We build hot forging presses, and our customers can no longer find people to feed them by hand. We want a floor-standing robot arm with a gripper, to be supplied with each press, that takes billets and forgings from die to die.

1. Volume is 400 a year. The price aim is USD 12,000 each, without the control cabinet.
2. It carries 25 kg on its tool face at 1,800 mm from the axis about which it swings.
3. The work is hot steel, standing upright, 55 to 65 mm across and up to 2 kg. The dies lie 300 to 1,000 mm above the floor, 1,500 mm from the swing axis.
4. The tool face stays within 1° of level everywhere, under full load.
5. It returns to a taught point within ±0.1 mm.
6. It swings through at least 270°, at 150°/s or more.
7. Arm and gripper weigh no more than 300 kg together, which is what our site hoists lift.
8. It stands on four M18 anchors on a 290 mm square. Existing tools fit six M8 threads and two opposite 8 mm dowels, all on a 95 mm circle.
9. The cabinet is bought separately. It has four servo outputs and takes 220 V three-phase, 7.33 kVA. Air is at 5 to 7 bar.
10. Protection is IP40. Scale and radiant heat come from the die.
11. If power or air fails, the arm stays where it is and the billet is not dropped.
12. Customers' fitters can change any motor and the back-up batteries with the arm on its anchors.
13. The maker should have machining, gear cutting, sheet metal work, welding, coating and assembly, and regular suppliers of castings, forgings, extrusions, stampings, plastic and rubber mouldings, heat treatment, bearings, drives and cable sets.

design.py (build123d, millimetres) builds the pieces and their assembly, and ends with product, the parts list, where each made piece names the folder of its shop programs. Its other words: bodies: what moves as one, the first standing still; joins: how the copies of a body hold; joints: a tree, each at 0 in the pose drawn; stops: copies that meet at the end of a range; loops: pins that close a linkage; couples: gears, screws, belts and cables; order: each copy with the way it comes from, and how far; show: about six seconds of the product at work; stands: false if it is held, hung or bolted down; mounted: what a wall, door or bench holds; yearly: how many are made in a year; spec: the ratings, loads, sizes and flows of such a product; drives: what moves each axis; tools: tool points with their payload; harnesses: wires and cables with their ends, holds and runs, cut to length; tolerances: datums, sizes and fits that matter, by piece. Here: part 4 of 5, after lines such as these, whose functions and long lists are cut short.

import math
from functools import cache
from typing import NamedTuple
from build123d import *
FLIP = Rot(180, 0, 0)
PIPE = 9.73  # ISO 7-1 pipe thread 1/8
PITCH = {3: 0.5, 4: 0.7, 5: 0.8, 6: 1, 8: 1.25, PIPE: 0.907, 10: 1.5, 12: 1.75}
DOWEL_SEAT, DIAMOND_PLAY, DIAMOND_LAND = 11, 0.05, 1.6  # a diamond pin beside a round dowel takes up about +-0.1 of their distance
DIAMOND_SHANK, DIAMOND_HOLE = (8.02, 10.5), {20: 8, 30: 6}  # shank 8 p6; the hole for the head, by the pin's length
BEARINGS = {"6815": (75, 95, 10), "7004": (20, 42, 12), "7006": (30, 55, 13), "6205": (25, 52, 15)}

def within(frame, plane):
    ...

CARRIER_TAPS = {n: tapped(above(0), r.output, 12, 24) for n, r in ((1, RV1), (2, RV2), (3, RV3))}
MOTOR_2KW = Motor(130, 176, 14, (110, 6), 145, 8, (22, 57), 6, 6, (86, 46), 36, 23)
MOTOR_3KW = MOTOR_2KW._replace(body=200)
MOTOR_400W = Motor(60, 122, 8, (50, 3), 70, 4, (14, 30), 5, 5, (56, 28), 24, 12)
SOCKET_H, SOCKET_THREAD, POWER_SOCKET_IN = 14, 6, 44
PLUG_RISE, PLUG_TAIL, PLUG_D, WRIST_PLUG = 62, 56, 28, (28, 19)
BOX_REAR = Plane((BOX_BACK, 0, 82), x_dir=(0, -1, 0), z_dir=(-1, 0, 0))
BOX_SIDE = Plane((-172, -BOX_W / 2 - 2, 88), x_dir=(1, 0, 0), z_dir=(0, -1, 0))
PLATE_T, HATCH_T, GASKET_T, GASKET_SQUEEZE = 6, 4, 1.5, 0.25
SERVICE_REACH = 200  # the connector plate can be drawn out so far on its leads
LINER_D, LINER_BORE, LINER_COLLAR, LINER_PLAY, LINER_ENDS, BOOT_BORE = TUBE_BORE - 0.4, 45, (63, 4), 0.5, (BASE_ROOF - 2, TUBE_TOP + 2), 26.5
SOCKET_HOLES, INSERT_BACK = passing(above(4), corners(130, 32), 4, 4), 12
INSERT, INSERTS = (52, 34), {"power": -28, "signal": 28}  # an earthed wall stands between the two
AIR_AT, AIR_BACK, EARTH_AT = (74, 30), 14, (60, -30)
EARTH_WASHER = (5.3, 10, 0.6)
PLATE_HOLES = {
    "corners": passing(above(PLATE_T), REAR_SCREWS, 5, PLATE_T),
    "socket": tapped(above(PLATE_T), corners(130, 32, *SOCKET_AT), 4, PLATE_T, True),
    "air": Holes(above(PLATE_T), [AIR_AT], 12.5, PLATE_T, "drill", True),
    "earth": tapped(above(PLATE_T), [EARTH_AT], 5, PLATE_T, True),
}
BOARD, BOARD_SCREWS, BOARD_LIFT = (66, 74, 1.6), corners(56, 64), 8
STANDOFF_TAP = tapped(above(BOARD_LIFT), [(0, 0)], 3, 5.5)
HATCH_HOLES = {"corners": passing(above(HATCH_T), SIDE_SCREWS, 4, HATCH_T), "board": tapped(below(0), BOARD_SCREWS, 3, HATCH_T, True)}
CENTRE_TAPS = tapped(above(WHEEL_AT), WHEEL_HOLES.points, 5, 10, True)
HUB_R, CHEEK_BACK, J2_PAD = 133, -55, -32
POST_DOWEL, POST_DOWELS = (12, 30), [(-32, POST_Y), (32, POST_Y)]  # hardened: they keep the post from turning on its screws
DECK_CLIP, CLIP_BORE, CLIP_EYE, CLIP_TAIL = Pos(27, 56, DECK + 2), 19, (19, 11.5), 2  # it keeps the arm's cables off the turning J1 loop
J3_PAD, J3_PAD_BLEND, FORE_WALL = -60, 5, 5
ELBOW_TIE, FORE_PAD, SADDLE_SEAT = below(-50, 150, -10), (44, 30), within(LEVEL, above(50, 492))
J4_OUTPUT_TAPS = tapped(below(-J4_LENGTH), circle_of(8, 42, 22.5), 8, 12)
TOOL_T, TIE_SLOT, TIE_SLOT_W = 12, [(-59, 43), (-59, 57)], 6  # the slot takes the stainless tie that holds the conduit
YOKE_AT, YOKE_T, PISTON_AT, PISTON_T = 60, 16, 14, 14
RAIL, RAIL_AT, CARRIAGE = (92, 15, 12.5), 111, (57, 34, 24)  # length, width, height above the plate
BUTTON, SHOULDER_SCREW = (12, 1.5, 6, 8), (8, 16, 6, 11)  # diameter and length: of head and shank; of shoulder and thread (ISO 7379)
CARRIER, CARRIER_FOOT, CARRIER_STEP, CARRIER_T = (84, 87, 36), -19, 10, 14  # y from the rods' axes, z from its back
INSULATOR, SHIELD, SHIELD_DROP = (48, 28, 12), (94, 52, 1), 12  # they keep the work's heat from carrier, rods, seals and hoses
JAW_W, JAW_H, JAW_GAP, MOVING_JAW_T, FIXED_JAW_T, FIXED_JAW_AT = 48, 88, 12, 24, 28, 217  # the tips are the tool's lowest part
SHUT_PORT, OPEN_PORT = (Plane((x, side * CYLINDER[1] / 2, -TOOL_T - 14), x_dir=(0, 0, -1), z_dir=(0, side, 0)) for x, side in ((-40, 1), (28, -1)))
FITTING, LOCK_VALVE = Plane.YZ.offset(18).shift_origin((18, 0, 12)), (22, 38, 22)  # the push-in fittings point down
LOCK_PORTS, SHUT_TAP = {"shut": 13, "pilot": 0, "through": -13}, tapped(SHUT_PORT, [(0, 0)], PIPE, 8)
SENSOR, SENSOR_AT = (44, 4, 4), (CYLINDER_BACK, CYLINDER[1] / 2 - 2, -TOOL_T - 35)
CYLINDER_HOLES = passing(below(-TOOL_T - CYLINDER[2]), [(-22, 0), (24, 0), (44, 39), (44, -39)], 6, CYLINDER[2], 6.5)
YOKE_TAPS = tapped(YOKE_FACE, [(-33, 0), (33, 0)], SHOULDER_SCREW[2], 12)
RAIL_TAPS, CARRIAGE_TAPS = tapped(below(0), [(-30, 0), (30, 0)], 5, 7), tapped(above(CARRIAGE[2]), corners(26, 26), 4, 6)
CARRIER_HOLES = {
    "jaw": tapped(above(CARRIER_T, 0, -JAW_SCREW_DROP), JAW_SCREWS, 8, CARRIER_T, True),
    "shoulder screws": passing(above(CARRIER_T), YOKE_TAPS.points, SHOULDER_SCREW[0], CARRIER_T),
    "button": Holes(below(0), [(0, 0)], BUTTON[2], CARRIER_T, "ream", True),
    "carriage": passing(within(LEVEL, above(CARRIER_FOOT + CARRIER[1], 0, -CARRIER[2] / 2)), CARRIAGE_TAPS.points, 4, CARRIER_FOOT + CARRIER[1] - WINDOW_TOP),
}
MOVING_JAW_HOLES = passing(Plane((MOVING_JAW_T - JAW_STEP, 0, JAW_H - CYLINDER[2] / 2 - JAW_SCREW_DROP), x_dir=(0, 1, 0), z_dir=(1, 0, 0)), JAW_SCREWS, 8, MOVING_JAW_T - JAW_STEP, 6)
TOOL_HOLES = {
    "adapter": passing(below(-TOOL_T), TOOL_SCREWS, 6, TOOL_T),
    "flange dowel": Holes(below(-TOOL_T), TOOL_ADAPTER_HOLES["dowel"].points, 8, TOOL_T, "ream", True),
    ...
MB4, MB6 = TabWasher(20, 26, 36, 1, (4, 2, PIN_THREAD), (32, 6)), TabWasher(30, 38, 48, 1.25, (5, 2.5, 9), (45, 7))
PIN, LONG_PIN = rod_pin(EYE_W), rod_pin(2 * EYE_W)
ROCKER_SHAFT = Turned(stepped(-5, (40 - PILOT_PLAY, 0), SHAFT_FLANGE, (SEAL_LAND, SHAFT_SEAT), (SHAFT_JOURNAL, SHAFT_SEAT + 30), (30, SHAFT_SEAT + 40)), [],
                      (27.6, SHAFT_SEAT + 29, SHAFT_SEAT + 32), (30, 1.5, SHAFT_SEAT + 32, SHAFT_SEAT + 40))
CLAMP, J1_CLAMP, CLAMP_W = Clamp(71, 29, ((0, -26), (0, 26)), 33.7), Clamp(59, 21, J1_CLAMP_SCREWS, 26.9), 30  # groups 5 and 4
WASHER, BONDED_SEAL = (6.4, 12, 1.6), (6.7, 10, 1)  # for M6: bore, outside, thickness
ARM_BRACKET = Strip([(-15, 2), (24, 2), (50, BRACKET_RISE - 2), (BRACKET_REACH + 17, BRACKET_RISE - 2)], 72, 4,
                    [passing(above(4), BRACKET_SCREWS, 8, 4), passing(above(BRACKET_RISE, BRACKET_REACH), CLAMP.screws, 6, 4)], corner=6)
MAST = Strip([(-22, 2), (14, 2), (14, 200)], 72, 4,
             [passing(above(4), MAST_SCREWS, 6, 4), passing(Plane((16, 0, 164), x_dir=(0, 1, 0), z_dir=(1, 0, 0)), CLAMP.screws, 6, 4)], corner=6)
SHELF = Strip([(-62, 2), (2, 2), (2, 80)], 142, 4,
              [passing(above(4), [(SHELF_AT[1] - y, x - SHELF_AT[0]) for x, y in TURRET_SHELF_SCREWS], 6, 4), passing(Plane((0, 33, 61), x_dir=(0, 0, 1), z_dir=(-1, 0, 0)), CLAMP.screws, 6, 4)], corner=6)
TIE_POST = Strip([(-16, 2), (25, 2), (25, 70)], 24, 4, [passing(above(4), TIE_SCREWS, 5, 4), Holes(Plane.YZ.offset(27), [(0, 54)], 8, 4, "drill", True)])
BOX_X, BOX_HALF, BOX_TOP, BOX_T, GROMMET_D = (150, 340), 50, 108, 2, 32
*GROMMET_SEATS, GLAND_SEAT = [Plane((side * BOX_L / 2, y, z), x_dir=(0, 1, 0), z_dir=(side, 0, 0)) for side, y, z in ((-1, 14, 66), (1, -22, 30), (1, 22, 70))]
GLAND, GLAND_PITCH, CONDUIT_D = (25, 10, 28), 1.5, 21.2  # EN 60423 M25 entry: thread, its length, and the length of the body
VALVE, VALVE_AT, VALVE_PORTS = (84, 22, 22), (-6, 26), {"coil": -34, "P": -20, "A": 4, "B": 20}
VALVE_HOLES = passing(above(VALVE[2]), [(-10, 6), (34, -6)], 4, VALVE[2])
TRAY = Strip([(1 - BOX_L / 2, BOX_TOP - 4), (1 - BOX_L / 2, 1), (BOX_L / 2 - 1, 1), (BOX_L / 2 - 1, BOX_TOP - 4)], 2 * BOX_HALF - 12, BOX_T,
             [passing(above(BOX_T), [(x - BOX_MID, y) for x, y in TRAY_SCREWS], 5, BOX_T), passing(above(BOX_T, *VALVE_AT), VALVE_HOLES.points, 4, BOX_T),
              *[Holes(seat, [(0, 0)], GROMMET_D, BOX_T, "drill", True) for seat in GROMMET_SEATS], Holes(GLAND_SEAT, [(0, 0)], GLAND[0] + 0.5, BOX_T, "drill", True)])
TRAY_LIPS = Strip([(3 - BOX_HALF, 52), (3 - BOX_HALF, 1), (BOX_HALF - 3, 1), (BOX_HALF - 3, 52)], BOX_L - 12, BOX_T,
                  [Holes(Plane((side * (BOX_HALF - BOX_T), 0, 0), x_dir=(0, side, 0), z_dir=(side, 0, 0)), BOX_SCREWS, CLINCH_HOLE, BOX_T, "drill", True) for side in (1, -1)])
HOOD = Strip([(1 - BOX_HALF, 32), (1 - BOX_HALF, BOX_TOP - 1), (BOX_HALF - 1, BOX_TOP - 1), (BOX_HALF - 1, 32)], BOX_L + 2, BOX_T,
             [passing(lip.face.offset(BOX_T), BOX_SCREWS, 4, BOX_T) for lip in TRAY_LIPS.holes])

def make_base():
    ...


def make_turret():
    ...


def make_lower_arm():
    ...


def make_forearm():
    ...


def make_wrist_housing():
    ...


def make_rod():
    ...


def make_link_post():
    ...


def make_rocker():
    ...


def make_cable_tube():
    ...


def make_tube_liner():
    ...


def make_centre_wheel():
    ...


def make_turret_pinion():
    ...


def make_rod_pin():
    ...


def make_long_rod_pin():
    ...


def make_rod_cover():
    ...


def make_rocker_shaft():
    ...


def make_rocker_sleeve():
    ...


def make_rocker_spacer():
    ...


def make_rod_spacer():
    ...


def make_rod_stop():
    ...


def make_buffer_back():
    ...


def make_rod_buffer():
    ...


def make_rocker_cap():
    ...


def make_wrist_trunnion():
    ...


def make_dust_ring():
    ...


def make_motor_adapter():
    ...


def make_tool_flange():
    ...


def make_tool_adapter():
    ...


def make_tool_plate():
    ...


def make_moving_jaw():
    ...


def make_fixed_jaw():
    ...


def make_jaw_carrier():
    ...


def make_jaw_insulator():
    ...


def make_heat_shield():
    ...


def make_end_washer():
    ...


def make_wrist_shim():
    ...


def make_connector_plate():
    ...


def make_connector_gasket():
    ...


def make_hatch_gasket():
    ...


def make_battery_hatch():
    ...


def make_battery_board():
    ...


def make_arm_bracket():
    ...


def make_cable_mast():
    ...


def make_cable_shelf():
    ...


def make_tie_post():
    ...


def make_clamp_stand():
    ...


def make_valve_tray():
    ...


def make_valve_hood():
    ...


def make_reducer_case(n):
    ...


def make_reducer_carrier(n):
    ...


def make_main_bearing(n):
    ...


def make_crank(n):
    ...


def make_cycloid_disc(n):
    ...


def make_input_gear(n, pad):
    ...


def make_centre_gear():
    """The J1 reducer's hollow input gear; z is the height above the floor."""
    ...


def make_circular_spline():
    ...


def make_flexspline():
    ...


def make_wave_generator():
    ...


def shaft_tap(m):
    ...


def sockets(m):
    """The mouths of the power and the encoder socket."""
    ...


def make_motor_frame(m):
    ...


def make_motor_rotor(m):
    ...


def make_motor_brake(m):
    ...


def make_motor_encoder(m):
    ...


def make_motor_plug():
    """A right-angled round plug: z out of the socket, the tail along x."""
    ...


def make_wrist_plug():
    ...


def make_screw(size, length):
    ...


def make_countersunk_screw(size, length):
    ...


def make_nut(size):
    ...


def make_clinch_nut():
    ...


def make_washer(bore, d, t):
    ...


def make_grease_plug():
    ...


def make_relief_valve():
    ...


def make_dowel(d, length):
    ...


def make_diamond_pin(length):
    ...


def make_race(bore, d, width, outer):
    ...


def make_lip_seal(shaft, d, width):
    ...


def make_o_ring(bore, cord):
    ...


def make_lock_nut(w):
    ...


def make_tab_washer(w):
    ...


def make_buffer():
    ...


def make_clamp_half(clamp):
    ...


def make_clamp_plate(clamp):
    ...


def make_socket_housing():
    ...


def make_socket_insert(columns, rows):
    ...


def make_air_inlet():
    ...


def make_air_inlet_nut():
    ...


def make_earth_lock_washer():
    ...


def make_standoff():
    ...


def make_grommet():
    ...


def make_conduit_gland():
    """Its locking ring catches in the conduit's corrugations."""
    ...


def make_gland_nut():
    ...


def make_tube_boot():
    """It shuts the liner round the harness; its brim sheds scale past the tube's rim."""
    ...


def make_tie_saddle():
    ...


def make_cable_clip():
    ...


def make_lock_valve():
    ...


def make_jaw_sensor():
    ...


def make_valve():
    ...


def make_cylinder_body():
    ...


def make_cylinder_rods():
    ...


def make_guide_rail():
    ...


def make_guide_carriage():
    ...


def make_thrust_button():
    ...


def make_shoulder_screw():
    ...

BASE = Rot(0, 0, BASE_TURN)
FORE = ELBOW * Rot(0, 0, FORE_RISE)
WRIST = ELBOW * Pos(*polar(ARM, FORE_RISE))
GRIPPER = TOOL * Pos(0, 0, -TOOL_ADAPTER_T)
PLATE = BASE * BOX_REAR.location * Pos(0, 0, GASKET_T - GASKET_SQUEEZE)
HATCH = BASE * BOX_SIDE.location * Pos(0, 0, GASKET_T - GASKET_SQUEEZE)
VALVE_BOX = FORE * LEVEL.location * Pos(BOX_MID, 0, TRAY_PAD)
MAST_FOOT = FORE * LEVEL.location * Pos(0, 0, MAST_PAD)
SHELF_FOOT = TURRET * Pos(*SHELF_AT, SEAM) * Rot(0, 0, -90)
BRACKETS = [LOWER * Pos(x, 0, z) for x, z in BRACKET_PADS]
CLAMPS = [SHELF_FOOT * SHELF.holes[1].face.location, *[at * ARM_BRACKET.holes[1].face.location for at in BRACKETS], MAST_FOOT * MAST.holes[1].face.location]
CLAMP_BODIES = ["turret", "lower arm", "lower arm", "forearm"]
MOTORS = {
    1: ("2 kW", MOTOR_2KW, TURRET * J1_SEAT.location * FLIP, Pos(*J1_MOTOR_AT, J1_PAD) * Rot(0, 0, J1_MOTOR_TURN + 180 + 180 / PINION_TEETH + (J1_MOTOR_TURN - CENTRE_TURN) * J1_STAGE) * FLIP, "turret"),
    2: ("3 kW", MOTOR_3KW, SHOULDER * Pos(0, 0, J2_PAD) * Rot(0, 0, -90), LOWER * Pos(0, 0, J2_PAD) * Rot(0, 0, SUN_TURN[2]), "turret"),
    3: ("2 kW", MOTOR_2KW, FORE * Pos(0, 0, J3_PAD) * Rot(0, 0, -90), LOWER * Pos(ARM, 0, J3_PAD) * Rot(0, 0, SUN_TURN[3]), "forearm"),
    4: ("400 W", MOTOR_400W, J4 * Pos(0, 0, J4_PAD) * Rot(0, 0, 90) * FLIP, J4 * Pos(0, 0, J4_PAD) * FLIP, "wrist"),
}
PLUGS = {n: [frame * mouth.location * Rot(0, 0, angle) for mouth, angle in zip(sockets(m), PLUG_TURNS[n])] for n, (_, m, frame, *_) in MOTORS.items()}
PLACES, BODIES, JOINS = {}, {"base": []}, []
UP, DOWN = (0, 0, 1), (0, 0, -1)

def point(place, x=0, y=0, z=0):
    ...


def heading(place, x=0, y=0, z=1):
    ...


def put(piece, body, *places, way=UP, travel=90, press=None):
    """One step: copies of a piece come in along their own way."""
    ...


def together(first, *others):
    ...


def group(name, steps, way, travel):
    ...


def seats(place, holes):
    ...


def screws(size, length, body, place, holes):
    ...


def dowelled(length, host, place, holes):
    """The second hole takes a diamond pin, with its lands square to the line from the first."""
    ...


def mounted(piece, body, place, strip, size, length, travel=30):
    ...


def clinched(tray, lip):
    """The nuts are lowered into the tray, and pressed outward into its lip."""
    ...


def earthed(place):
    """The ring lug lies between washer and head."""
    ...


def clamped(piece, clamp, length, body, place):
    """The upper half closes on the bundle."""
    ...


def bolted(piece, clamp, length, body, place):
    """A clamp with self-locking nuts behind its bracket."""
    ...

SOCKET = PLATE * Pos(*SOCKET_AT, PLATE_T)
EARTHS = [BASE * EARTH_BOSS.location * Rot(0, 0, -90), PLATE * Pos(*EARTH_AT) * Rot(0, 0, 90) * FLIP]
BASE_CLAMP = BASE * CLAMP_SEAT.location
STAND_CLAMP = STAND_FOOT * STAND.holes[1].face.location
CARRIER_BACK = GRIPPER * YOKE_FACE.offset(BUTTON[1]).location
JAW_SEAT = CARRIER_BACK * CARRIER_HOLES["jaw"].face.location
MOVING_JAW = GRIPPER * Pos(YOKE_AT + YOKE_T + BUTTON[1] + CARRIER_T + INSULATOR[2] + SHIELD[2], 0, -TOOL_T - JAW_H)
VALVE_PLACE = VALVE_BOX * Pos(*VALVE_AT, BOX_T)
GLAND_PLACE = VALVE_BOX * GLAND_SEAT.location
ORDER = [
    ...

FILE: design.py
    *group("gripper", [
        put("Tool plate", "flange", GRIPPER),
        together(put("Guide rail", "flange", GRIPPER * Pos(RAIL_AT, 0)), put("Guide carriage", "jaw", GRIPPER * Pos(YOKE_AT + YOKE_T + BUTTON[1] + CARRIER[2] / 2, 0))),
        screws(5, 12, "flange", GRIPPER, TOOL_HOLES["rail"]),
        *group("jaw carrier", [put("Jaw carrier", "jaw", CARRIER_BACK), put("Thrust button", "jaw", CARRIER_BACK * FLIP, press="Jaw carrier-1")], heading(CARRIER_BACK), 150),
        screws(4, 16, "jaw", CARRIER_BACK, CARRIER_HOLES["carriage"]),
        *dowelled(20, "Tool plate-1", GRIPPER, TOOL_HOLES["dowels"]),
        together(put("Cylinder body", "flange", GRIPPER, way=DOWN), put("Cylinder rods", "jaw", GRIPPER), put("Jaw sensor", "flange", GRIPPER * Pos(*SENSOR_AT))),
        screws(6, 45, "flange", GRIPPER, CYLINDER_HOLES),
        put("Lock valve", "flange", GRIPPER * SHUT_PORT.location),
        put("Shoulder screw", "jaw", *[at * Pos(0, 0, SHOULDER_SCREW[1]) for at in seats(GRIPPER, YOKE_TAPS)], travel=35),
        put("Jaw insulator", "jaw", JAW_SEAT, travel=20),
        put("Heat shield", "jaw", JAW_SEAT * Pos(0, 0, INSULATOR[2]), travel=20),
        put("Moving jaw", "jaw", MOVING_JAW, way=DOWN),
        screws(8, 35, "jaw", MOVING_JAW, MOVING_JAW_HOLES),
        put("Fixed jaw", "flange", GRIPPER * Pos(FIXED_JAW_AT, 0, -TOOL_T - JAW_H) * Rot(0, 0, 180), way=DOWN),
        put("Screw M8x25", "flange", *[GRIPPER * Pos(*p) for p in TOOL_HOLES["jaw"].points], travel=30),
    ], DOWN, 60),
    screws(6, 20, "flange", GRIPPER, TOOL_HOLES["adapter"]),
    *mounted("Cable shelf", "turret", SHELF_FOOT, SHELF, 6, 12, 20),
    *[step for at in BRACKETS for step in mounted("Arm bracket", "lower arm", at, ARM_BRACKET, 8, 12)],
    *mounted("Cable mast", "forearm", MAST_FOOT, MAST, 6, 16),
    put("Tie saddle", "forearm", FORE * SADDLE_SEAT.location, travel=20),
    put("Screw M5x12", "forearm", FORE * SADDLE_SEAT.location * Pos(0, 0, 3), travel=20),
    *mounted("Tie post", "forearm", FORE * ELBOW_TIE.location, TIE_POST, 5, 12),
    *group("valve box", [
        put("Valve tray", "forearm", VALVE_BOX),
        *[clinched(VALVE_BOX * Rot(0, 0, 90), lip) for lip in TRAY_LIPS.holes],
        *[put("Grommet", "forearm", VALVE_BOX * seat.location, travel=20) for seat in GROMMET_SEATS],
        put("Conduit gland", "forearm", GLAND_PLACE, travel=20),
        put("Gland nut", "forearm", GLAND_PLACE * Pos(0, 0, -BOX_T) * FLIP, travel=20),
        put("Gripper valve", "forearm", VALVE_PLACE, travel=120),
        screws(4, 30, "forearm", VALVE_PLACE, VALVE_HOLES),
        put("Nut M4", "forearm", *[VALVE_PLACE * Pos(*p, -BOX_T) * FLIP for p in VALVE_HOLES.points], travel=10),
    ], heading(VALVE_BOX), 120),
    screws(5, 10, "forearm", VALVE_BOX, TRAY.holes[0]),
    *[put("Clamp half", body, at, travel=40) for body, at in zip(CLAMP_BODIES, CLAMPS)],
    *[put(f"{'Wrist' if m is MOTOR_400W else 'Motor'} {use} plug", body, at, travel=20) for n, (_, m, *_, body) in MOTORS.items() for use, at in zip(("power", "encoder"), PLUGS[n])],
    *clamped("Small clamp", J1_CLAMP, 50, "turret", STAND_CLAMP),
    put("Cable clip", "turret", DECK_CLIP, travel=20),
    put("Screw M5x10", "turret", DECK_CLIP * Pos(0, 0, CLIP_TAIL), travel=20),
    *clamped("Small clamp", J1_CLAMP, 55, "base", BASE_CLAMP),
    put("Connector gasket", "base", BASE * BOX_REAR.location),

    *group("connector plate", [
        put("Connector plate", "base", PLATE),
        together(put("Socket housing", "base", SOCKET), *[put(f"{use.title()} insert", "base", SOCKET * Pos(x, 0)) for use, x in INSERTS.items()]),
        screws(4, 10, "base", SOCKET, SOCKET_HOLES),
        put("Air inlet", "base", PLATE * Pos(*AIR_AT, PLATE_T)),
        put("Air inlet nut", "base", PLATE * Pos(*AIR_AT) * FLIP),
        *earthed(EARTHS[1]),
    ], heading(PLATE), SERVICE_REACH),
    screws(5, 16, "base", PLATE, PLATE_HOLES["corners"]),
    put("Hatch gasket", "base", BASE * BOX_SIDE.location),
    *group("battery", [
        put("Battery hatch", "base", HATCH),
        put("Standoff M3x8", "base", *seats(HATCH, HATCH_HOLES["board"])),
        put("Battery board", "base", HATCH * FLIP * Pos(0, 0, BOARD_LIFT)),
        put("Screw M3x6", "base", *[at * Pos(0, 0, BOARD_LIFT + BOARD[2]) for at in seats(HATCH, HATCH_HOLES["board"])]),
    ], heading(HATCH), 90),
    screws(4, 10, "base", HATCH, HATCH_HOLES["corners"]),
    *[step for body, at in zip(CLAMP_BODIES, CLAMPS) for step in bolted("Clamp", CLAMP, 75, body, at)],
    put("Valve hood", "forearm", VALVE_BOX * Rot(0, 0, 90), travel=120),
    *[screws(4, 6, "forearm", VALVE_BOX * Rot(0, 0, 90), holes) for holes in HOOD.holes],
]
JOINS.append(["Rod buffer-1", "Buffer back-1", "overmould"])


# ---- Wiring
# Rails, all from the cabinet:  220 V three-phase from four servo stages (9, 12, 9 and 2.8 A rated, three times that for seconds),
#   24 V 5 A for the brakes alone, 24 V 1.5 A of the I/O board for valve and jaw sensor, 5 V 0.6 A for the encoders; air at 6 bar.
#   The battery board holds the encoders at 3.6 V, and carries the jaw sensor's own fuse of 0.25 A.
# Motor n: servo stage n, cores Un Vn Wn PE.  Brake n: the stage's brake output, cores BKn+ BKn-.  One jacketed, screened torsion cable takes both,
#   unbroken, from the socket to the power plug; its braid lies all round on the insert's screen clamp and on the plug's shell.
# Encoder n: the stage's RS-485 input; supply, data and battery are three pairs under one screen.  Valve: an output of the I/O board.
# Jaw sensor: two inputs of the I/O board, "open" and "on the work"; the press is released only if they agree with the step. Each signal screen has its own contact.
# Base and connector plate are earthed through the socket's leading earth, each motor through a contact of its own; turret, forearm and wrist by their motors' flanges.
# The stop buttons on pendant and cabinet drop the mains contactor and the 24 V of the brakes, which then close by their springs.
def lead(place, x=0, y=0, z=0, out=(0, 0, 1), word="out"):
    return {"at": point(place, x, y, z), word: heading(place, *out)}


def hold(place, x=0, y=0, z=0, along=(1, 0, 0)):
    return lead(place, x, y, z, along, "along")


def breakout(body, *where, **way):
    return {"body": body, **hold(*where, **way)}


def motor_ends(n):
    kind, m, *_ = MOTORS[n]
    copy = [other for other, *_ in MOTORS.values()][:n].count(kind)
    plug, number, by, amps, tail = ("Wrist", 1, "M12", 8, (WRIST_PLUG[0], 0, WRIST_PLUG[1])) if m is MOTOR_400W else ("Motor", n, "M23", 28, (PLUG_TAIL, 0, PLUG_RISE - PLUG_D / 2))
    return {f"{use}{n}": {"on": f"{kind} motor {part}-{copy}", "drawn": f"{plug} {use} plug-{number}", "by": f"{by} {poles}", "amps": amps, **lead(at, *tail, out=(1, 0, 0))}
            for (use, part, poles), at in zip((("power", "frame", 6), ("encoder", "encoder", 8)), PLUGS[n])}


def servo_cores(n):
    """Net, contact of the motor's plug (1, 2, earth, 4, 5, 6), size, colour and amps."""
    size, amps, brake_amps, _ = SERVO_CABLES[n]
    return [(f"U{n}", "1", size, "red", amps), (f"V{n}", "2", size, "white", amps), (f"W{n}", "6", size, "black", amps),
            (f"BK{n}+", "4", 0.34, "brown", brake_amps), (f"BK{n}-", "5", 0.34, "blue", brake_amps), ("PE", "PE", size, "green-yellow", 0)]


def servo_cable(n):
    size, *_, d = SERVO_CABLES[n]
    return {"kind": f"4x{size}+2x0.34 screened torsion robot cable 600 V", "d": d, "from": "power", "to": f"power{n}",
            "cores": [[net, str(6 * n - 6 + k), pin, f"{colour} {size} mm2", amps] for k, (net, pin, size, colour, amps) in enumerate(servo_cores(n), 1)]}


def signal_cable(kind, d, start, first, end, cores):
    """The cores take the contacts at its start from the first on; the last of them is the screen's drain wire."""
    return {"kind": f"{kind} twisted screened robot cable 600 V", "d": d, "from": start, "to": end,
            "cores": [[net, str(first + k), str(k + 1), colour, amps] for k, (net, colour, amps) in enumerate([*cores, ("SCREEN", "clear", 0)])]}


def encoder_cable(n):
    cores = [(f"E{n} +5V", "red", 0.15), (f"E{n} 0V", "black", 0.15), (f"E{n} D+", "blue", 0.01), (f"E{n} D-", "white", 0.01), ("VBAT", "orange", 0.001), ("GND", "grey", 0.001)]
    return signal_cable("3x2x0.14", 4.6, "signal", 7 * n - 6, f"encoder{n}", cores)


def battery_wires(n):
    """Each is crimped into one contact with its core of the encoder cable."""
    return [["VBAT", f"battery.{2 * n - 1}", f"signal.{7 * n - 2}", "AWG26 orange", 0.001], ["GND", f"battery.{2 * n}", f"signal.{7 * n - 1}", "AWG26 grey", 0.001]]


def hose(stuff, start, end):
    return {"kind": f"black {stuff} hose", "d": 6, "from": start, "to": end}


def valve_port(name, by="fitting"):
    return {"on": "Gripper valve-1", "by": by, **lead(VALVE_PLACE, VALVE_PORTS[name], 0, VALVE[2] + 6)}


def lock_port(name):
    return {"on": "Lock valve-1", "by": "fitting", **lead(GRIPPER * within(SHUT_PORT, FITTING).location, LOCK_PORTS[name])}


SERVO_CABLES = {1: (1.5, 9, 0.9, 9.5), 2: (2.5, 12, 0.9, 10.5), 3: (1.5, 9, 0.9, 9.5), 4: (0.5, 2.8, 0.3, 7.2)}  # mm2, amps of motor and brake, diameter
SENSOR_CORES = [("+24V SENSOR", "brown", 0.03), ("JAWS ON WORK", "white", 0.01), ("0V", "blue", 0.03), ("JAWS OPEN", "black", 0.01)]
SENSOR_PLUGS = (8, -40, 46)  # the gripper's lead parts from the arm's in the valve box
GROMMETS = [VALVE_BOX * seat.location for seat in GROMMET_SEATS]
HOSE_LOOP = [(-165, 245, -70), (-120, 90, -160), (-85, -70, -220), (-40, -190, -225), (10, -205, -150)]
WRAP = "white conduit 26"
HARNESSES = [
    {
        "name": "Arm", "after": "Clamp half-4",
        "ends": {
            **{use: {"on": "Socket housing-1", "drawn": f"{use.title()} insert-1", "by": f"heavy-duty {poles}", "amps": amps, "fitted_in_place": True, **lead(SOCKET, INSERTS[use], 0, -INSERT_BACK, DOWN)}
               for use, poles, amps in (("power", 24 + 1, 16), ("signal", 42 + 1, 10))},  # contacts and earth
            "air": {"on": "Air inlet-1", "by": "fitting", **lead(PLATE, *AIR_AT, PLATE_T - AIR_BACK, DOWN)},
            **{f"earth{k}": {"on": f"Earth screw-{k}", "by": "ring M5", "row": heading(at), **lead(at, z=EARTH_WASHER[2], out=(1, 0, 0))} for k, at in enumerate(EARTHS, 1)},
            "battery": {"board": "Battery board-1", "ref": "J1"},
            **{name: end for n in MOTORS for name, end in motor_ends(n).items()},
            "coil": valve_port("coil", "ferrule"),
            "supply": valve_port("P"),
            "sensor": {"on": "Valve tray-1", "by": "M8 5", "mates": "Gripper.plug", **lead(VALVE_BOX, *SENSOR_PLUGS, (-1, 0, 0))},
        },
        "holds": {
            "base": {"by": "Small clamp half-1", **hold(BASE_CLAMP, z=J1_CLAMP.height)},
            "turret": {"by": "Small clamp half-2", **hold(STAND_CLAMP, z=J1_CLAMP.height)},
            "deck": {"by": "Cable clip-1", **hold(DECK_CLIP, CLIP_EYE[0], 0, CLIP_EYE[1], (0, 1, 0))},
            **{f"post{k}": {"tie": f"Tie post-{k}", **hold(at, 16, 0, 64, (0, 1, 0))} for k, at in enumerate(PLACES["Tie post"], 1)},
            **{f"clamp{k}": {"by": f"Clamp half-{k}", **hold(at, z=CLAMP.height)} for k, at in enumerate(CLAMPS, 1)},
            "box": breakout("forearm", GROMMETS[0], z=-14, along=DOWN),
            "saddle": {"tie": "Tie saddle-1", **hold(FORE * SADDLE_SEAT.location, 16, 0, 17.5)},
            "wrist": {"tie": "Wrist housing-1", **hold(WRIST, 86, 64, 52, (1, 0.3, 0))},
        },
        "runs": [
            # Service loops in the connector box
            {"via": ["power", 410, *[point(BASE, *p) for p in ((-140, 50, 114), (-78, -5, 102), (-138, -66, 78))], "base"], "cover": "ties"},
            {"via": ["signal", 340, *[point(BASE, *p) for p in ((-160, 10, 112), (-112, 0, 70), (-145, -48, 42))], "base"], "cover": "ties"},
            ["air", 280, *[point(BASE, *p) for p in ((-165, -45, 112), (-135, -15, 70), (-165, -55, 28))], "base"],
            ["power", 290, *[point(BASE, *p) for p in ((-165, 66, 112), (-150, 76, 85), (-205, 78, 80))], "earth1"],
            ["signal", 130, point(PLATE, 40, 20, -28), point(PLATE, 58, 0, -15), "earth2"],
            {"via": ["battery", 330, *[point(BASE, *p) for p in ((-140, -70, 108), (-95, -55, 120), (-150, -28, 124))], "signal"], "cover": "braid"},
            # The J1 loop is greased in its sleeve and clamped with J1 at zero; all of it shares the twist
            {"via": ["base", 930, *[point(BASE, *p) for p in ((-140, 76, 48), (-70, 52, 52), (-14, 10, 98))], [0, 0, LINER_ENDS[0]], [6, 6, LINER_ENDS[1] + 14], [24, 22, 500], [44, 80, 570], "turret"], "cover": "sleeve"},
            ["turret", 270, [36, 84, 390], [6, 34, 392], [-45, 20, 402], "post1"],
            ["post1", 125, [-162, 26, 416], "power1"],
            ["post1", 220, [-165, 6, 425], [-184, 4, 500], "encoder1"],
            ["turret", 135, "power2"],
            ["turret", 180, [75, 185, 378], "encoder2"],
            {"via": ["turret", 140, "deck", 195, [42, 0, 366], [20, -48, 398], "clamp1"], "cover": "sleeve"},
            {"via": ["clamp1", 705, [40, -210, 375], [115, -228, 350], [205, -230, 365], [280, -230, 440], [328, -232, 560], "clamp2", 342, "clamp3",
                     578, [726, -238, 1011], [835, -245, 1125], [925, -130, 1218], "clamp4"], "cover": WRAP},
            {"via": ["clamp4", 395, point(FORE, 130, 170, -120), "post2"], "cover": "braid"},
            ["post2", 220, point(FORE, 140, -105, -170), "power3"],
            ["post2", 260, point(FORE, 150, -105, -200), "encoder3"],
            {"via": ["clamp4", 280, point(FORE, 50, 230, -75), point(FORE, 80, 160, -45), point(GROMMETS[0], z=15), "box"], "cover": "braid"},
            ["box", 61, "coil"],
            ["box", 76, "supply"],
            ["box", 90, "sensor"],
            {"via": ["box", 362, point(VALVE_BOX, 10, -10, 44), point(GROMMETS[1]), "saddle", 366, point(WRIST, -95, 135, 20), point(WRIST, -15, 75, 48), "wrist"], "cover": "white conduit 14"},
            ["wrist", 225, point(WRIST, 185, 54, 0), "power4"],
            ["wrist", 210, point(WRIST, 185, 72, 0), "encoder4"],
        ],
        "wires": [
            *[wire for n in MOTORS for wire in battery_wires(n)],
            ["+24V IO", "signal.41", "battery.10", "AWG24 red", 0.03],
            ["+24V SENSOR", "battery.9", "signal.36", "AWG26 brown", 0.03],  # crimped with the sensor cable's core, in a contact that the cabinet leaves free
            *[["PE", *ends, "2.5 mm2 green-yellow flex 600 V", 0] for ends in (("power.PE", "earth1.1"), ("signal.PE", "earth2.1"))],
        ],
        "cables": [*map(servo_cable, MOTORS), *map(encoder_cable, MOTORS), hose("PU", "air", "supply"),
                   signal_cable("2x0.14", 3.8, "signal", 29, "coil", [("GRIP+", "brown", 0.1), ("GRIP-", "blue", 0.1)]), signal_cable("4x0.14", 4, "signal", 36, "sensor", SENSOR_CORES)],
    },
    {
        "name": "Gripper", "after": "Clamp half-4",
        "ends": {
            "A": valve_port("A"),
            "B": valve_port("B"),
            "shut": lock_port("shut"),
            "pilot": lock_port("pilot"),
            "plug": {"on": "Valve tray-1", "by": "M8 5", "mates": "Arm.sensor", **lead(VALVE_BOX, *SENSOR_PLUGS, (1, 0, 0))},
            "jaws": {"on": "Jaw sensor-1", "by": "lead", **lead(GRIPPER, *SENSOR_AT, (-1, 0, 0))},
        },
        "holds": {"gland": {"by": "Conduit gland-1", **hold(GLAND_PLACE, z=9, along=UP)}, "fork": {"tie": "Tool plate-1", **hold(GRIPPER, -77.5, 50, -5, (0.1, -0.7, -0.7))}},
        "runs": [
            ["A", 130, "gland"],
            ["B", 115, "gland"],
            ["plug", 105, "gland"],
            {"via": ["gland", 1130, *[point(WRIST, *p) for p in HOSE_LOOP], "fork"], "cover": "conduit 16"},
            ["fork", 152, point(GRIPPER, -72, 22, -50), point(GRIPPER, -62, 40, -80), "shut"],
            ["fork", 162, point(GRIPPER, -66, 18, -50), point(GRIPPER, -50, 38, -84), "pilot"],
            ["fork", 165, point(GRIPPER, -86, 26, -34), point(GRIPPER, -84, 42, -50), "jaws"],
        ],
        # The valve's spring returns it to B, so the jaws shut when the power fails. The lock valve traps that air until A is pressed: they hold when the air fails too.
        "cables": [hose("PTFE", "A", "pilot"), hose("PTFE", "B", "shut"), signal_cable("4x0.08 silicone", 3, "plug", 1, "jaws", SENSOR_CORES)],
    },
    {
        "name": "Opening hose", "after": "Lock valve-1",
        "ends": {"through": lock_port("through"), "open": {"on": "Cylinder body-1", "by": "fitting", **lead(GRIPPER * within(OPEN_PORT, FITTING).location)}},
        "runs": [["through", 170, point(GRIPPER, 0, 0, -78), "open"]],  # behind the heat shield, and above the jaws' tips
        "cables": [hose("PTFE", "through", "open")],
    },
]


if __name__ == "__main__":
    assembly = Compound(children=[
        *[place * make_base() for place in PLACES["Base"]],  # Base
        *[place * make_earth_lock_washer() for place in PLACES["Earth lock washer"]],  # Earth lock washer
        *[place * make_screw(5, 8) for place in PLACES["Earth screw"]],  # Earth screw
        *[place * make_cable_tube() for place in PLACES["Cable tube"]],  # Cable tube
        *[place * make_tube_liner() for place in PLACES["Tube liner"]],  # Tube liner
        *[place * make_turret() for place in PLACES["Turret"]],  # Turret
        *[place * make_centre_gear() for place in PLACES["J1 centre gear"]],  # J1 centre gear
        *[place * make_centre_wheel() for place in PLACES["Centre wheel"]],  # Centre wheel
        *[place * make_reducer_case(1) for place in PLACES["J1 reducer case"]],  # J1 reducer case
        *[place * make_reducer_carrier(1) for place in PLACES["J1 reducer carrier"]],  # J1 reducer carrier
        *[place * make_main_bearing(1) for place in PLACES["J1 main bearing"]],  # J1 main bearing
        *[place * make_crank(1) for place in PLACES["J1 crank"]],  # J1 crank
        *[place * make_cycloid_disc(1) for place in PLACES["J1 cycloid disc"]],  # J1 cycloid disc
        *[place * make_race(*BEARINGS["6815"], True) for place in PLACES["J1 centre race outer"]],  # J1 centre race outer
        *[place * make_race(*BEARINGS["6815"], False) for place in PLACES["J1 centre race inner"]],  # J1 centre race inner
        *[place * make_tie_post() for place in PLACES["Tie post"]],  # Tie post
        *[place * make_motor_frame(MOTOR_2KW) for place in PLACES["2 kW motor frame"]],  # 2 kW motor frame
        *[place * make_motor_brake(MOTOR_2KW) for place in PLACES["2 kW motor brake"]],  # 2 kW motor brake
        *[place * make_motor_encoder(MOTOR_2KW) for place in PLACES["2 kW motor encoder"]],  # 2 kW motor encoder
        *[place * make_motor_rotor(MOTOR_2KW) for place in PLACES["2 kW motor rotor"]],  # 2 kW motor rotor
        *[place * make_turret_pinion() for place in PLACES["Turret pinion"]],  # Turret pinion
        *[place * make_end_washer() for place in PLACES["End washer"]],  # End washer
        *[place * make_reducer_case(2) for place in PLACES["J2 reducer case"]],  # J2 reducer case
        *[place * make_reducer_carrier(2) for place in PLACES["J2 reducer carrier"]],  # J2 reducer carrier
        *[place * make_main_bearing(2) for place in PLACES["J2 main bearing"]],  # J2 main bearing
        *[place * make_crank(2) for place in PLACES["J2 crank"]],  # J2 crank
        *[place * make_cycloid_disc(2) for place in PLACES["J2 cycloid disc"]],  # J2 cycloid disc
        *[place * make_grease_plug() for place in PLACES["Grease plug"]],  # Grease plug
        *[place * make_relief_valve() for place in PLACES["Relief valve"]],  # Relief valve
        *[place * make_motor_frame(MOTOR_3KW) for place in PLACES["3 kW motor frame"]],  # 3 kW motor frame
        *[place * make_motor_brake(MOTOR_3KW) for place in PLACES["3 kW motor brake"]],  # 3 kW motor brake
        *[place * make_motor_encoder(MOTOR_3KW) for place in PLACES["3 kW motor encoder"]],  # 3 kW motor encoder
        *[place * make_motor_rotor(MOTOR_3KW) for place in PLACES["3 kW motor rotor"]],  # 3 kW motor rotor
        *[place * make_input_gear(2, J2_PAD) for place in PLACES["J2 input gear"]],  # J2 input gear
        *[place * make_washer(*BONDED_SEAL) for place in PLACES["Bonded seal"]],  # Bonded seal
        *[place * make_buffer() for place in PLACES["Buffer"]],  # Buffer
        *[place * make_lower_arm() for place in PLACES["Lower arm"]],  # Lower arm
        *[place * make_forearm() for place in PLACES["Forearm"]],  # Forearm
        *[place * make_reducer_case(3) for place in PLACES["J3 reducer case"]],  # J3 reducer case
        *[place * make_reducer_carrier(3) for place in PLACES["J3 reducer carrier"]],  # J3 reducer carrier
        *[place * make_main_bearing(3) for place in PLACES["J3 main bearing"]],  # J3 main bearing
        *[place * make_crank(3) for place in PLACES["J3 crank"]],  # J3 crank
        *[place * make_cycloid_disc(3) for place in PLACES["J3 cycloid disc"]],  # J3 cycloid disc
        *[place * make_input_gear(3, J3_PAD) for place in PLACES["J3 input gear"]],  # J3 input gear
        *[place * make_rocker_shaft() for place in PLACES["Rocker shaft"]],  # Rocker shaft
        *[place * make_rocker() for place in PLACES["Rocker"]],  # Rocker
        *[place * make_rocker_sleeve() for place in PLACES["Rocker sleeve"]],  # Rocker sleeve
        *[place * make_rocker_spacer() for place in PLACES["Rocker spacer"]],  # Rocker spacer
        *[place * make_tab_washer(MB6) for place in PLACES["Tab washer MB6"]],  # Tab washer MB6
        *[place * make_lock_nut(MB6) for place in PLACES["Lock nut KM6"]],  # Lock nut KM6
        *[place * make_rocker_cap() for place in PLACES["Rocker cap"]],  # Rocker cap
        *[place * make_dowel(*POST_DOWEL) for place in PLACES["Dowel 12x30"]],  # Dowel 12x30
        *[place * make_dowel(8, 20) for place in PLACES["Dowel 8x20"]],  # Dowel 8x20
        *[place * make_dowel(8, 30) for place in PLACES["Dowel 8x30"]],  # Dowel 8x30
        *[place * make_diamond_pin(20) for place in PLACES["Diamond pin 8x20"]],  # Diamond pin 8x20
        *[place * make_diamond_pin(30) for place in PLACES["Diamond pin 8x30"]],  # Diamond pin 8x30
        *[place * make_link_post() for place in PLACES["Link post"]],  # Link post
        *[place * make_rod() for place in PLACES["Rod"]],  # Rod
        *[place * make_rod_pin() for place in PLACES["Rod pin"]],  # Rod pin
        *[place * make_rod_spacer() for place in PLACES["Rod spacer"]],  # Rod spacer
        *[place * make_rod_stop() for place in PLACES["Rod stop"]],  # Rod stop
        *[place * make_buffer_back() for place in PLACES["Buffer back"]],  # Buffer back
        *[place * make_rod_buffer() for place in PLACES["Rod buffer"]],  # Rod buffer
        *[place * make_tab_washer(MB4) for place in PLACES["Tab washer MB4"]],  # Tab washer MB4
        *[place * make_lock_nut(MB4) for place in PLACES["Lock nut KM4"]],  # Lock nut KM4
        *[place * make_rod_cover() for place in PLACES["Rod cover"]],  # Rod cover
        *[place * make_wrist_housing() for place in PLACES["Wrist housing"]],  # Wrist housing
        *[place * make_dust_ring() for place in PLACES["Dust ring"]],  # Dust ring
        *[place * make_wrist_shim() for place in PLACES["Wrist shim"]],  # Wrist shim
        *[place * make_wrist_trunnion() for place in PLACES["Wrist trunnion"]],  # Wrist trunnion
        *[place * make_long_rod_pin() for place in PLACES["Long rod pin"]],  # Long rod pin
        *[place * make_circular_spline() for place in PLACES["J4 circular spline"]],  # J4 circular spline
        *[place * make_flexspline() for place in PLACES["J4 flexspline"]],  # J4 flexspline
        *[place * make_motor_frame(MOTOR_400W) for place in PLACES["400 W motor frame"]],  # 400 W motor frame
        *[place * make_motor_brake(MOTOR_400W) for place in PLACES["400 W motor brake"]],  # 400 W motor brake
        *[place * make_motor_encoder(MOTOR_400W) for place in PLACES["400 W motor encoder"]],  # 400 W motor encoder
        *[place * make_motor_rotor(MOTOR_400W) for place in PLACES["400 W motor rotor"]],  # 400 W motor rotor
        *[place * make_motor_adapter() for place in PLACES["Motor adapter"]],  # Motor adapter
        *[place * make_wave_generator() for place in PLACES["J4 wave generator"]],  # J4 wave generator
        *[place * make_tool_flange() for place in PLACES["Tool flange"]],  # Tool flange
        *[place * make_tool_adapter() for place in PLACES["Tool adapter"]],  # Tool adapter
        *[place * make_tool_plate() for place in PLACES["Tool plate"]],  # Tool plate
        *[place * make_countersunk_screw(6, 12) for place in PLACES["Countersunk screw M6x12"]],  # Countersunk screw M6x12
        *[place * make_countersunk_screw(6, 16) for place in PLACES["Countersunk screw M6x16"]],  # Countersunk screw M6x16
        *[place * make_countersunk_screw(8, 20) for place in PLACES["Countersunk screw M8x20"]],  # Countersunk screw M8x20
        *[place * make_cylinder_body() for place in PLACES["Cylinder body"]],  # Cylinder body
        *[place * make_cylinder_rods() for place in PLACES["Cylinder rods"]],  # Cylinder rods
        *[place * make_jaw_sensor() for place in PLACES["Jaw sensor"]],  # Jaw sensor
        *[place * make_lock_valve() for place in PLACES["Lock valve"]],  # Lock valve
        *[place * make_guide_rail() for place in PLACES["Guide rail"]],  # Guide rail
        *[place * make_guide_carriage() for place in PLACES["Guide carriage"]],  # Guide carriage
        *[place * make_jaw_carrier() for place in PLACES["Jaw carrier"]],  # Jaw carrier
        *[place * make_thrust_button() for place in PLACES["Thrust button"]],  # Thrust button
        *[place * make_shoulder_screw() for place in PLACES["Shoulder screw"]],  # Shoulder screw
        *[place * make_jaw_insulator() for place in PLACES["Jaw insulator"]],  # Jaw insulator
        *[place * make_heat_shield() for place in PLACES["Heat shield"]],  # Heat shield
        *[place * make_moving_jaw() for place in PLACES["Moving jaw"]],  # Moving jaw
        *[place * make_fixed_jaw() for place in PLACES["Fixed jaw"]],  # Fixed jaw
        *[place * make_cable_shelf() for place in PLACES["Cable shelf"]],  # Cable shelf
        *[place * make_arm_bracket() for place in PLACES["Arm bracket"]],  # Arm bracket
        *[place * make_cable_mast() for place in PLACES["Cable mast"]],  # Cable mast
        *[place * make_clamp_stand() for place in PLACES["Clamp stand"]],  # Clamp stand
        *[place * make_tube_boot() for place in PLACES["Tube boot"]],  # Tube boot
        *[place * make_tie_saddle() for place in PLACES["Tie saddle"]],  # Tie saddle
        *[place * make_cable_clip() for place in PLACES["Cable clip"]],  # Cable clip
        *[place * make_valve_tray() for place in PLACES["Valve tray"]],  # Valve tray
        *[place * make_clinch_nut() for place in PLACES["Clinch nut M4"]],  # Clinch nut M4
        *[place * make_grommet() for place in PLACES["Grommet"]],  # Grommet
        *[place * make_conduit_gland() for place in PLACES["Conduit gland"]],  # Conduit gland
        *[place * make_gland_nut() for place in PLACES["Gland nut"]],  # Gland nut
        *[place * make_valve() for place in PLACES["Gripper valve"]],  # Gripper valve
        *[place * make_nut(4) for place in PLACES["Nut M4"]],  # Nut M4
        *[place * make_clamp_half(CLAMP) for place in PLACES["Clamp half"]],  # Clamp half
        *[place * make_motor_plug() for place in PLACES["Motor power plug"]],  # Motor power plug
        *[place * make_motor_plug() for place in PLACES["Motor encoder plug"]],  # Motor encoder plug
        *[place * make_wrist_plug() for place in PLACES["Wrist power plug"]],  # Wrist power plug
        *[place * make_wrist_plug() for place in PLACES["Wrist encoder plug"]],  # Wrist encoder plug
        *[place * make_connector_gasket() for place in PLACES["Connector gasket"]],  # Connector gasket
        *[place * make_connector_plate() for place in PLACES["Connector plate"]],  # Connector plate
        *[place * make_socket_housing() for place in PLACES["Socket housing"]],  # Socket housing
        *[place * make_socket_insert(6, 4) for place in PLACES["Power insert"]],  # Power insert
        *[place * make_socket_insert(7, 6) for place in PLACES["Signal insert"]],  # Signal insert
        *[place * make_air_inlet() for place in PLACES["Air inlet"]],  # Air inlet
        *[place * make_air_inlet_nut() for place in PLACES["Air inlet nut"]],  # Air inlet nut
        *[place * make_clamp_half(J1_CLAMP) for place in PLACES["Small clamp half"]],  # Small clamp half
        *[place * make_clamp_plate(J1_CLAMP) for place in PLACES["Small clamp plate"]],  # Small clamp plate
        *[place * make_washer(*WASHER) for place in PLACES["Washer M6"]],  # Washer M6
        *[place * make_nut(6) for place in PLACES["Nut M6"]],  # Nut M6
        *[place * make_hatch_gasket() for place in PLACES["Hatch gasket"]],  # Hatch gasket
        *[place * make_battery_hatch() for place in PLACES["Battery hatch"]],  # Battery hatch
        *[place * make_standoff() for place in PLACES["Standoff M3x8"]],  # Standoff M3x8
        *[place * make_battery_board() for place in PLACES["Battery board"]],  # Battery board
        *[place * make_clamp_plate(CLAMP) for place in PLACES["Clamp plate"]],  # Clamp plate
        *[place * make_valve_hood() for place in PLACES["Valve hood"]],  # Valve hood
        *[place * make_o_ring(8, 2) for place in PLACES["O-ring 8x2"]],  # O-ring 8x2
        *[place * make_o_ring(67.5, 2) for place in PLACES["O-ring 67.5x2"]],  # O-ring 67.5x2
        *[place * make_lip_seal(62, 85, 8) for place in PLACES["Lip seal 62x85x8"]],  # Lip seal 62x85x8
        *[place * make_race(*BEARINGS["6815"], True) for place in PLACES["Bearing 6815 outer"]],  # Bearing 6815 outer
        *[place * make_race(*BEARINGS["6815"], False) for place in PLACES["Bearing 6815 inner"]],  # Bearing 6815 inner
        *[place * make_o_ring(215, 2) for place in PLACES["O-ring 215x2"]],  # O-ring 215x2
        *[place * make_o_ring(113, 2) for place in PLACES["O-ring 113x2"]],  # O-ring 113x2
        *[place * make_lip_seal(40, 62, 8) for place in PLACES["Lip seal 40x62x8"]],  # Lip seal 40x62x8
        *[place * make_o_ring(203, 2) for place in PLACES["O-ring 203x2"]],  # O-ring 203x2
        *[place * make_o_ring(50, 2) for place in PLACES["O-ring 50x2"]],  # O-ring 50x2
        *[place * make_o_ring(159, 2) for place in PLACES["O-ring 159x2"]],  # O-ring 159x2
        *[place * make_race(*BEARINGS["6205"], True) for place in PLACES["Bearing 6205 outer"]],  # Bearing 6205 outer
        *[place * make_race(*BEARINGS["6205"], False) for place in PLACES["Bearing 6205 inner"]],  # Bearing 6205 inner
        *[place * make_lip_seal(32, 52, 7) for place in PLACES["Lip seal 32x52x7"]],  # Lip seal 32x52x7
        *[place * make_lip_seal(38, 52, 7) for place in PLACES["Lip seal 38x52x7"]],  # Lip seal 38x52x7
        *[place * make_race(*BEARINGS["7006"], True) for place in PLACES["Bearing 7006 outer"]],  # Bearing 7006 outer
        *[place * make_race(*BEARINGS["7006"], False) for place in PLACES["Bearing 7006 inner"]],  # Bearing 7006 inner
        *[place * make_o_ring(52, 1.5) for place in PLACES["O-ring 52x1.5"]],  # O-ring 52x1.5
        *[place * make_o_ring(53, 2) for place in PLACES["O-ring 53x2"]],  # O-ring 53x2
        *[place * make_o_ring(58, 2) for place in PLACES["O-ring 58x2"]],  # O-ring 58x2
        *[place * make_o_ring(70, 2) for place in PLACES["O-ring 70x2"]],  # O-ring 70x2
        *[place * make_race(*BEARINGS["7004"], True) for place in PLACES["Bearing 7004 outer"]],  # Bearing 7004 outer
        *[place * make_race(*BEARINGS["7004"], False) for place in PLACES["Bearing 7004 inner"]],  # Bearing 7004 inner
        *[place * make_screw(3, 6) for place in PLACES["Screw M3x6"]],  # Screw M3x6
        *[place * make_screw(4, 6) for place in PLACES["Screw M4x6"]],  # Screw M4x6
        *[place * make_screw(4, 10) for place in PLACES["Screw M4x10"]],  # Screw M4x10
        *[place * make_screw(4, 16) for place in PLACES["Screw M4x16"]],  # Screw M4x16
        *[place * make_screw(4, 30) for place in PLACES["Screw M4x30"]],  # Screw M4x30
        *[place * make_screw(5, 10) for place in PLACES["Screw M5x10"]],  # Screw M5x10
        *[place * make_screw(5, 12) for place in PLACES["Screw M5x12"]],  # Screw M5x12
        *[place * make_screw(5, 16) for place in PLACES["Screw M5x16"]],  # Screw M5x16
        *[place * make_screw(5, 30) for place in PLACES["Screw M5x30"]],  # Screw M5x30
        *[place * make_screw(6, 12) for place in PLACES["Screw M6x12"]],  # Screw M6x12
        *[place * make_screw(6, 16) for place in PLACES["Screw M6x16"]],  # Screw M6x16
        *[place * make_screw(6, 20) for place in PLACES["Screw M6x20"]],  # Screw M6x20
        *[place * make_screw(6, 30) for place in PLACES["Screw M6x30"]],  # Screw M6x30
        *[place * make_screw(6, 45) for place in PLACES["Screw M6x45"]],  # Screw M6x45
        *[place * make_screw(6, 50) for place in PLACES["Screw M6x50"]],  # Screw M6x50
        *[place * make_screw(6, 55) for place in PLACES["Screw M6x55"]],  # Screw M6x55
        *[place * make_screw(6, 75) for place in PLACES["Screw M6x75"]],  # Screw M6x75
        *[place * make_screw(8, 12) for place in PLACES["Screw M8x12"]],  # Screw M8x12
        *[place * make_screw(8, 16) for place in PLACES["Screw M8x16"]],  # Screw M8x16
        *[place * make_screw(8, 25) for place in PLACES["Screw M8x25"]],  # Screw M8x25
        *[place * make_screw(8, 30) for place in PLACES["Screw M8x30"]],  # Screw M8x30
        *[place * make_screw(8, 35) for place in PLACES["Screw M8x35"]],  # Screw M8x35
        *[place * make_screw(8, 45) for place in PLACES["Screw M8x45"]],  # Screw M8x45
        *[place * make_screw(10, 40) for place in PLACES["Screw M10x40"]],  # Screw M10x40
        *[place * make_screw(10, 75) for place in PLACES["Screw M10x75"]],  # Screw M10x75
        *[place * make_screw(12, 30) for place in PLACES["Screw M12x30"]],  # Screw M12x30
        *[place * make_screw(12, 40) for place in PLACES["Screw M12x40"]],  # Screw M12x40
    ])


# ---- The list of pieces
RED, BLACK, BLACKENED = "#e0263c paint", "#1b1b1d paint", "blackened steel"

# The foundry delivers A356 solution treated and aged to T6, and the iron as EN-GJS-500-7, relieved of stress. The jaw insulator is phenolic laminate
MADE = {
    ("ductile iron", RED): ["Turret", "Lower arm"],
    ("ductile iron", BLACK): ["Base", "Link post", "Rod"],
    ("aluminium A356", BLACK): ["Rocker"],
    ("aluminium A356", RED): ["Forearm", "Wrist housing"],
    ("alloy steel 42CrMo4", BLACKENED): ["Rocker shaft", "Rod pin", "Long rod pin", "Wrist trunnion", "Moving jaw", "Fixed jaw"],
    ("case-hardening steel 16MnCr5", "steel"): ["Centre wheel", "Turret pinion"],
    ("steel C45", BLACKENED): ["Cable tube", "Rocker sleeve", "Rocker spacer", "Rod spacer"],
    ("aluminium 6061-T6", BLACK): ["Rod cover", "Rocker cap", "Rod stop", "Tool adapter"],
    ("steel C45", "nickel steel"): ["Tool flange"],
    ("acetal (POM)", "black plastic"): ["Dust ring", "Tube liner"],
    ("aluminium 6061-T6", "aluminium"): ["Tool plate", "Jaw carrier", "Motor adapter"],
    ("mild steel S235", BLACK): ["Connector plate", "Battery hatch"],
    ("structural steel S355", BLACK): ["Arm bracket", "Cable mast", "Cable shelf", "Tie post", "Clamp stand"],
    ("stainless steel 304", "stainless steel"): ["Wrist shim", "Heat shield"],
    ("phenolic laminate", "brown plastic"): ["Jaw insulator"],
    ("mild steel S235", BLACKENED): ["End washer", "Buffer back"],
    ("rubber PU", "black rubber"): ["Rod buffer"],
    ("aluminium 5052-H32", BLACK): ["Valve tray", "Valve hood"],
    ("rubber NBR", "black rubber"): ["Connector gasket", "Hatch gasket"],
    ("FR4", "green plastic"): ["Battery board"],
}
PIECES = {name: {"folder": name.lower().replace(" ", "_"), "material": material, "finish": finish} for (material, finish), names in MADE.items() for name in names}


def thread(male, d, z0, z1, pitch=None, place=Pos()):
    return [{"male": male, "d": d, "pitch": pitch or PITCH[d], "from": point(place, z=z0), "to": point(place, z=z1)}]


def threads(holes):
    return [{"male": False, "d": holes.d, "pitch": PITCH[holes.d], "from": point(at), "to": point(at, z=-holes.depth)} for at in seats(Pos(), holes)]


def buy(piece, name, grams, finish="steel", material="steel", **more):
    PIECES[piece] = {"bought": name, "grams": grams, "finish": finish, "material": material, **more}


for piece, shape in (("Rod pin", PIN), ("Long rod pin", LONG_PIN), ("Rocker shaft", ROCKER_SHAFT)):
    PIECES[piece]["threads"] = thread(True, shape.thread[0], *shape.thread[2:], shape.thread[1])
for piece in PLACES:
    kind, _, size = piece.rpartition(" ")
    standard = {"Screw": "ISO4762", "Countersunk screw": "ISO10642", "O-ring": "ORING", "Dowel": "ISO2338", "Nut": "ISO10511", "Washer": "ISO7089", "Clinch nut": "CLINCH"}.get(kind)
    if standard:
        PIECES[piece] = {"bought": f"{standard} {size} 12.9 zinc flake, with locking patch", "finish": "zinc steel"} if "screw" in kind.lower() else {"bought": f"{standard} {size}"}
    if kind == "Lip seal":
        buy(piece, f"radial shaft seal DIN 3760 {size} NBR", 18, "black rubber", "rubber NBR")
buy("Dowel 12x30", "hardened dowel pin ISO 8734 12x30", 26)
for number, name, grams in (("6815", "thin-section ball bearing 6815, 75x95x10", 150), ("7004", "sealed angular-contact ball bearing 7004, 20x42x12, matched for pairs", 68),
                            ("7006", "angular-contact ball bearing 7006, 30x55x13, matched for pairs", 115), ("6205", "BEARING 6205", 128)):
    buy(f"Bearing {number} inner", name, round(grams * 0.35))
    buy(f"Bearing {number} outer", name, round(grams * 0.65))
for n, name, sun_name, grams in ((1, "hollow cycloidal reducer size 100C, 36.75:1, 980 N m, with its centre gear, and that gear's lower bearing fitted", "centre gear", (7300, 7500, 500, 400, 1000, 1000)),
                                 (2, "cycloidal reducer size 110E, 131:1, 1078 N m", "input gear", (5200, 6900, 500, 550, 1120, 400)),
                                 (3, "cycloidal reducer size 40E, 141:1, 412 N m", "input gear", (2800, 3500, 300, 300, 550, 450))):
    for part, mass in zip(("reducer case", "reducer carrier", "main bearing", "crank", "cycloid disc", sun_name), grams):
        buy(f"J{n} {part}", name, mass)
    PIECES[f"J{n} reducer carrier"]["threads"] = threads(CARRIER_TAPS[n])
for race, mass in (("inner", 50), ("outer", 100)):
    buy(f"J1 centre race {race}", PIECES["J1 centre gear"]["bought"], mass)
PIECES["J1 reducer case"]["finish"] = BLACKENED
PIECES["J1 centre gear"]["threads"] = threads(CENTRE_TAPS)
for part, mass in (("circular spline", 950), ("flexspline", 350), ("wave generator", 200)):
    buy(f"J4 {part}", "strain wave reducer size 25, 50:1, 51 N m, with sealed crossed-roller output bearing", mass)
PIECES["J4 flexspline"]["threads"] = threads(J4_OUTPUT_TAPS)
for kind, m, rating, grams in (("2 kW", MOTOR_2KW, "6.4 N m 9 A", (5900, 2300, 1400, 400)), ("3 kW", MOTOR_3KW, "9.55 N m 12 A", (7200, 2900, 1500, 400)), ("400 W", MOTOR_400W, "1.27 N m 2.8 A", (900, 450, 250, 100))):
    for part, mass, finish in zip(("frame", "rotor", "brake", "encoder"), grams, (BLACK, "steel", "steel", BLACK)):
        buy(f"{kind} motor {part}", f"AC servo motor {m.square} mm {kind} 220 V 3000 rpm {rating} with shaft seal, 24 V brake and 17-bit absolute encoder", mass, finish)
    PIECES[f"{kind} motor rotor"]["threads"] = threads(shaft_tap(m))
    for part, mouth in zip(("frame", "encoder"), sockets(m)):
        PIECES[f"{kind} motor {part}"]["threads"] = thread(True, m.socket, 0, SOCKET_THREAD, 1, mouth.location)
M23_NUT, M12_NUT = (thread(False, m.socket, 0, SOCKET_THREAD, 1) for m in (MOTOR_2KW, MOTOR_400W))
buy("Motor power plug", "right-angled round plug M23, 5 poles and earth, screened, 28 A 630 V", 110, BLACK, "aluminium", threads=M23_NUT)
buy("Motor encoder plug", "right-angled round plug M23, 8 poles, screened", 100, BLACK, "aluminium", threads=M23_NUT)
buy("Wrist power plug", "right-angled power plug M12, 5 poles and earth, screened, 8 A 630 V", 20, "black plastic", "PBT-GF30 V0", threads=M12_NUT)
buy("Wrist encoder plug", "right-angled plug M12, 8 poles, screened", 20, "black plastic", "PBT-GF30 V0", threads=M12_NUT)
buy("Lock nut KM4", "slotted lock nut DIN 981 KM4 M20x1", 19, threads=thread(False, 20, 0, 6, 1))
buy("Lock nut KM6", "slotted lock nut DIN 981 KM6 M30x1.5", 43, threads=thread(False, 30, 0, 7, 1.5))
buy("Tab washer MB4", "tab washer DIN 5406 MB4", 4)
buy("Tab washer MB6", "tab washer DIN 5406 MB6", 8)
buy("Buffer", "polyurethane stop pad 40x30x12 with a steel insert, countersunk for M6", 25, "#a8824e rubber", "TPU")
buy("Clamp half", "pipe clamp half DIN 3015-1 group 5, 33.7 mm", 25, "black plastic", "PP")
buy("Small clamp half", "pipe clamp half DIN 3015-1 group 4, 26.9 mm", 15, "black plastic", "PP")
buy("Clamp plate", "cover plate DIN 3015-1 group 5", 48, BLACKENED)
buy("Small clamp plate", "cover plate DIN 3015-1 group 4", 39, BLACKENED)
buy("Bonded seal", "bonded seal washer 6.7x10x1, steel with NBR lip", 0.4)
buy("Socket housing", "heavy-duty bulkhead socket size 24 B with leading earth, a power insert of 24 contacts 16 A 500 V with screen clamps, and a screened signal insert of 42", 220, "dark grey paint", "aluminium")
for use in INSERTS:
    buy(f"{use.title()} insert", PIECES["Socket housing"]["bought"], 65, "grey plastic", "PC V0")
buy("Air inlet", "push-in bulkhead union for 6 mm hose, M12x1", 25, "nickel brass", "brass", threads=thread(True, 12, 0, -AIR_BACK, 1))
buy("Air inlet nut", "thin bulkhead nut M12x1", 5, "nickel brass", "brass", threads=thread(False, 12, 0, 5, 1))
buy("Standoff M3x8", "hexagon spacer M3x8, male and female", 2, "brass", "brass", threads=thread(True, 3, 0, -HATCH_T) + threads(STANDOFF_TAP))
buy("Grommet", "rubber grommet 32x22", 5, "black rubber", "rubber NBR")
buy("Conduit gland", "straight fitting M25x1.5 for corrugated conduit 21.2, with locking ring, 300 N pull-out", 16, "black plastic", "PA6", threads=thread(True, GLAND[0], 0, -GLAND[1], GLAND_PITCH))
buy("Gland nut", "lock nut M25x1.5 for cable glands", 12, "nickel brass", "brass", threads=thread(False, GLAND[0], 0, 5, GLAND_PITCH))
buy("Tube boot", "split conical cable grommet for a 45 bore, gripping 26 to 28", 18, "black rubber", "rubber NBR")
buy("Tie saddle", "screw-on cable tie mount for M5", 3, "black plastic", "PA6")
buy("Cable clip", "rubber-lined P-clip DIN 3016-1, 19 x 12", 12, "zinc steel")
buy("Gripper valve", "5/2 solenoid valve 24 V 2.5 W with 6 mm push-in fittings", 170, "aluminium", "aluminium")
buy("Lock valve", "pilot-operated check valve, banjo G1/8, with 6 mm push-in fittings and a through pilot port", 60, "nickel brass", "aluminium", threads=thread(True, PIPE, 0, -6))
buy("Cylinder body", "twin-rod air cylinder 32x30, 7 bar, FKM seals for 150 C, with a two-point position sensor 24 V", 1050, "aluminium", "aluminium", threads=threads(SHUT_TAP))
buy("Jaw sensor", PIECES["Cylinder body"]["bought"], 5, "black plastic", "PPS-GF40")
buy("Cylinder rods", PIECES["Cylinder body"]["bought"], 600, threads=threads(YOKE_TAPS))
buy("Guide rail", "profile rail guide size 15, low square carriage with steel end caps and scrapers for 150 C, 16 kN and 100 N m static, rail 92 long and tapped from below", 115, threads=threads(RAIL_TAPS))
buy("Guide carriage", PIECES["Guide rail"]["bought"], 150, threads=threads(CARRIAGE_TAPS))
buy("Thrust button", "crowned rest pad 12, hardened, with a press-in shank 6 r6", 3)
for length, grams in ((20, 6.4), (30, 7)):
    buy(f"Diamond pin 8x{length}", f"diamond locating pin, hardened, {length} long, head {DIAMOND_HOLE[length] - DIAMOND_PLAY}, with a press-in shank 8 p6", grams)
buy("Shoulder screw", "shoulder screw ISO 7379 8x16 M6, with locking patch", 13, BLACKENED, threads=thread(True, SHOULDER_SCREW[2], -SHOULDER_SCREW[1], -SHOULDER_SCREW[1] - SHOULDER_SCREW[3]))
buy("Earth lock washer", "serrated lock washer DIN 6798 A 5.3", 0.2)
buy("Grease plug", "taper screw plug DIN 906 R1/8", 3, "zinc steel", threads=thread(True, PIPE, 0, -8))
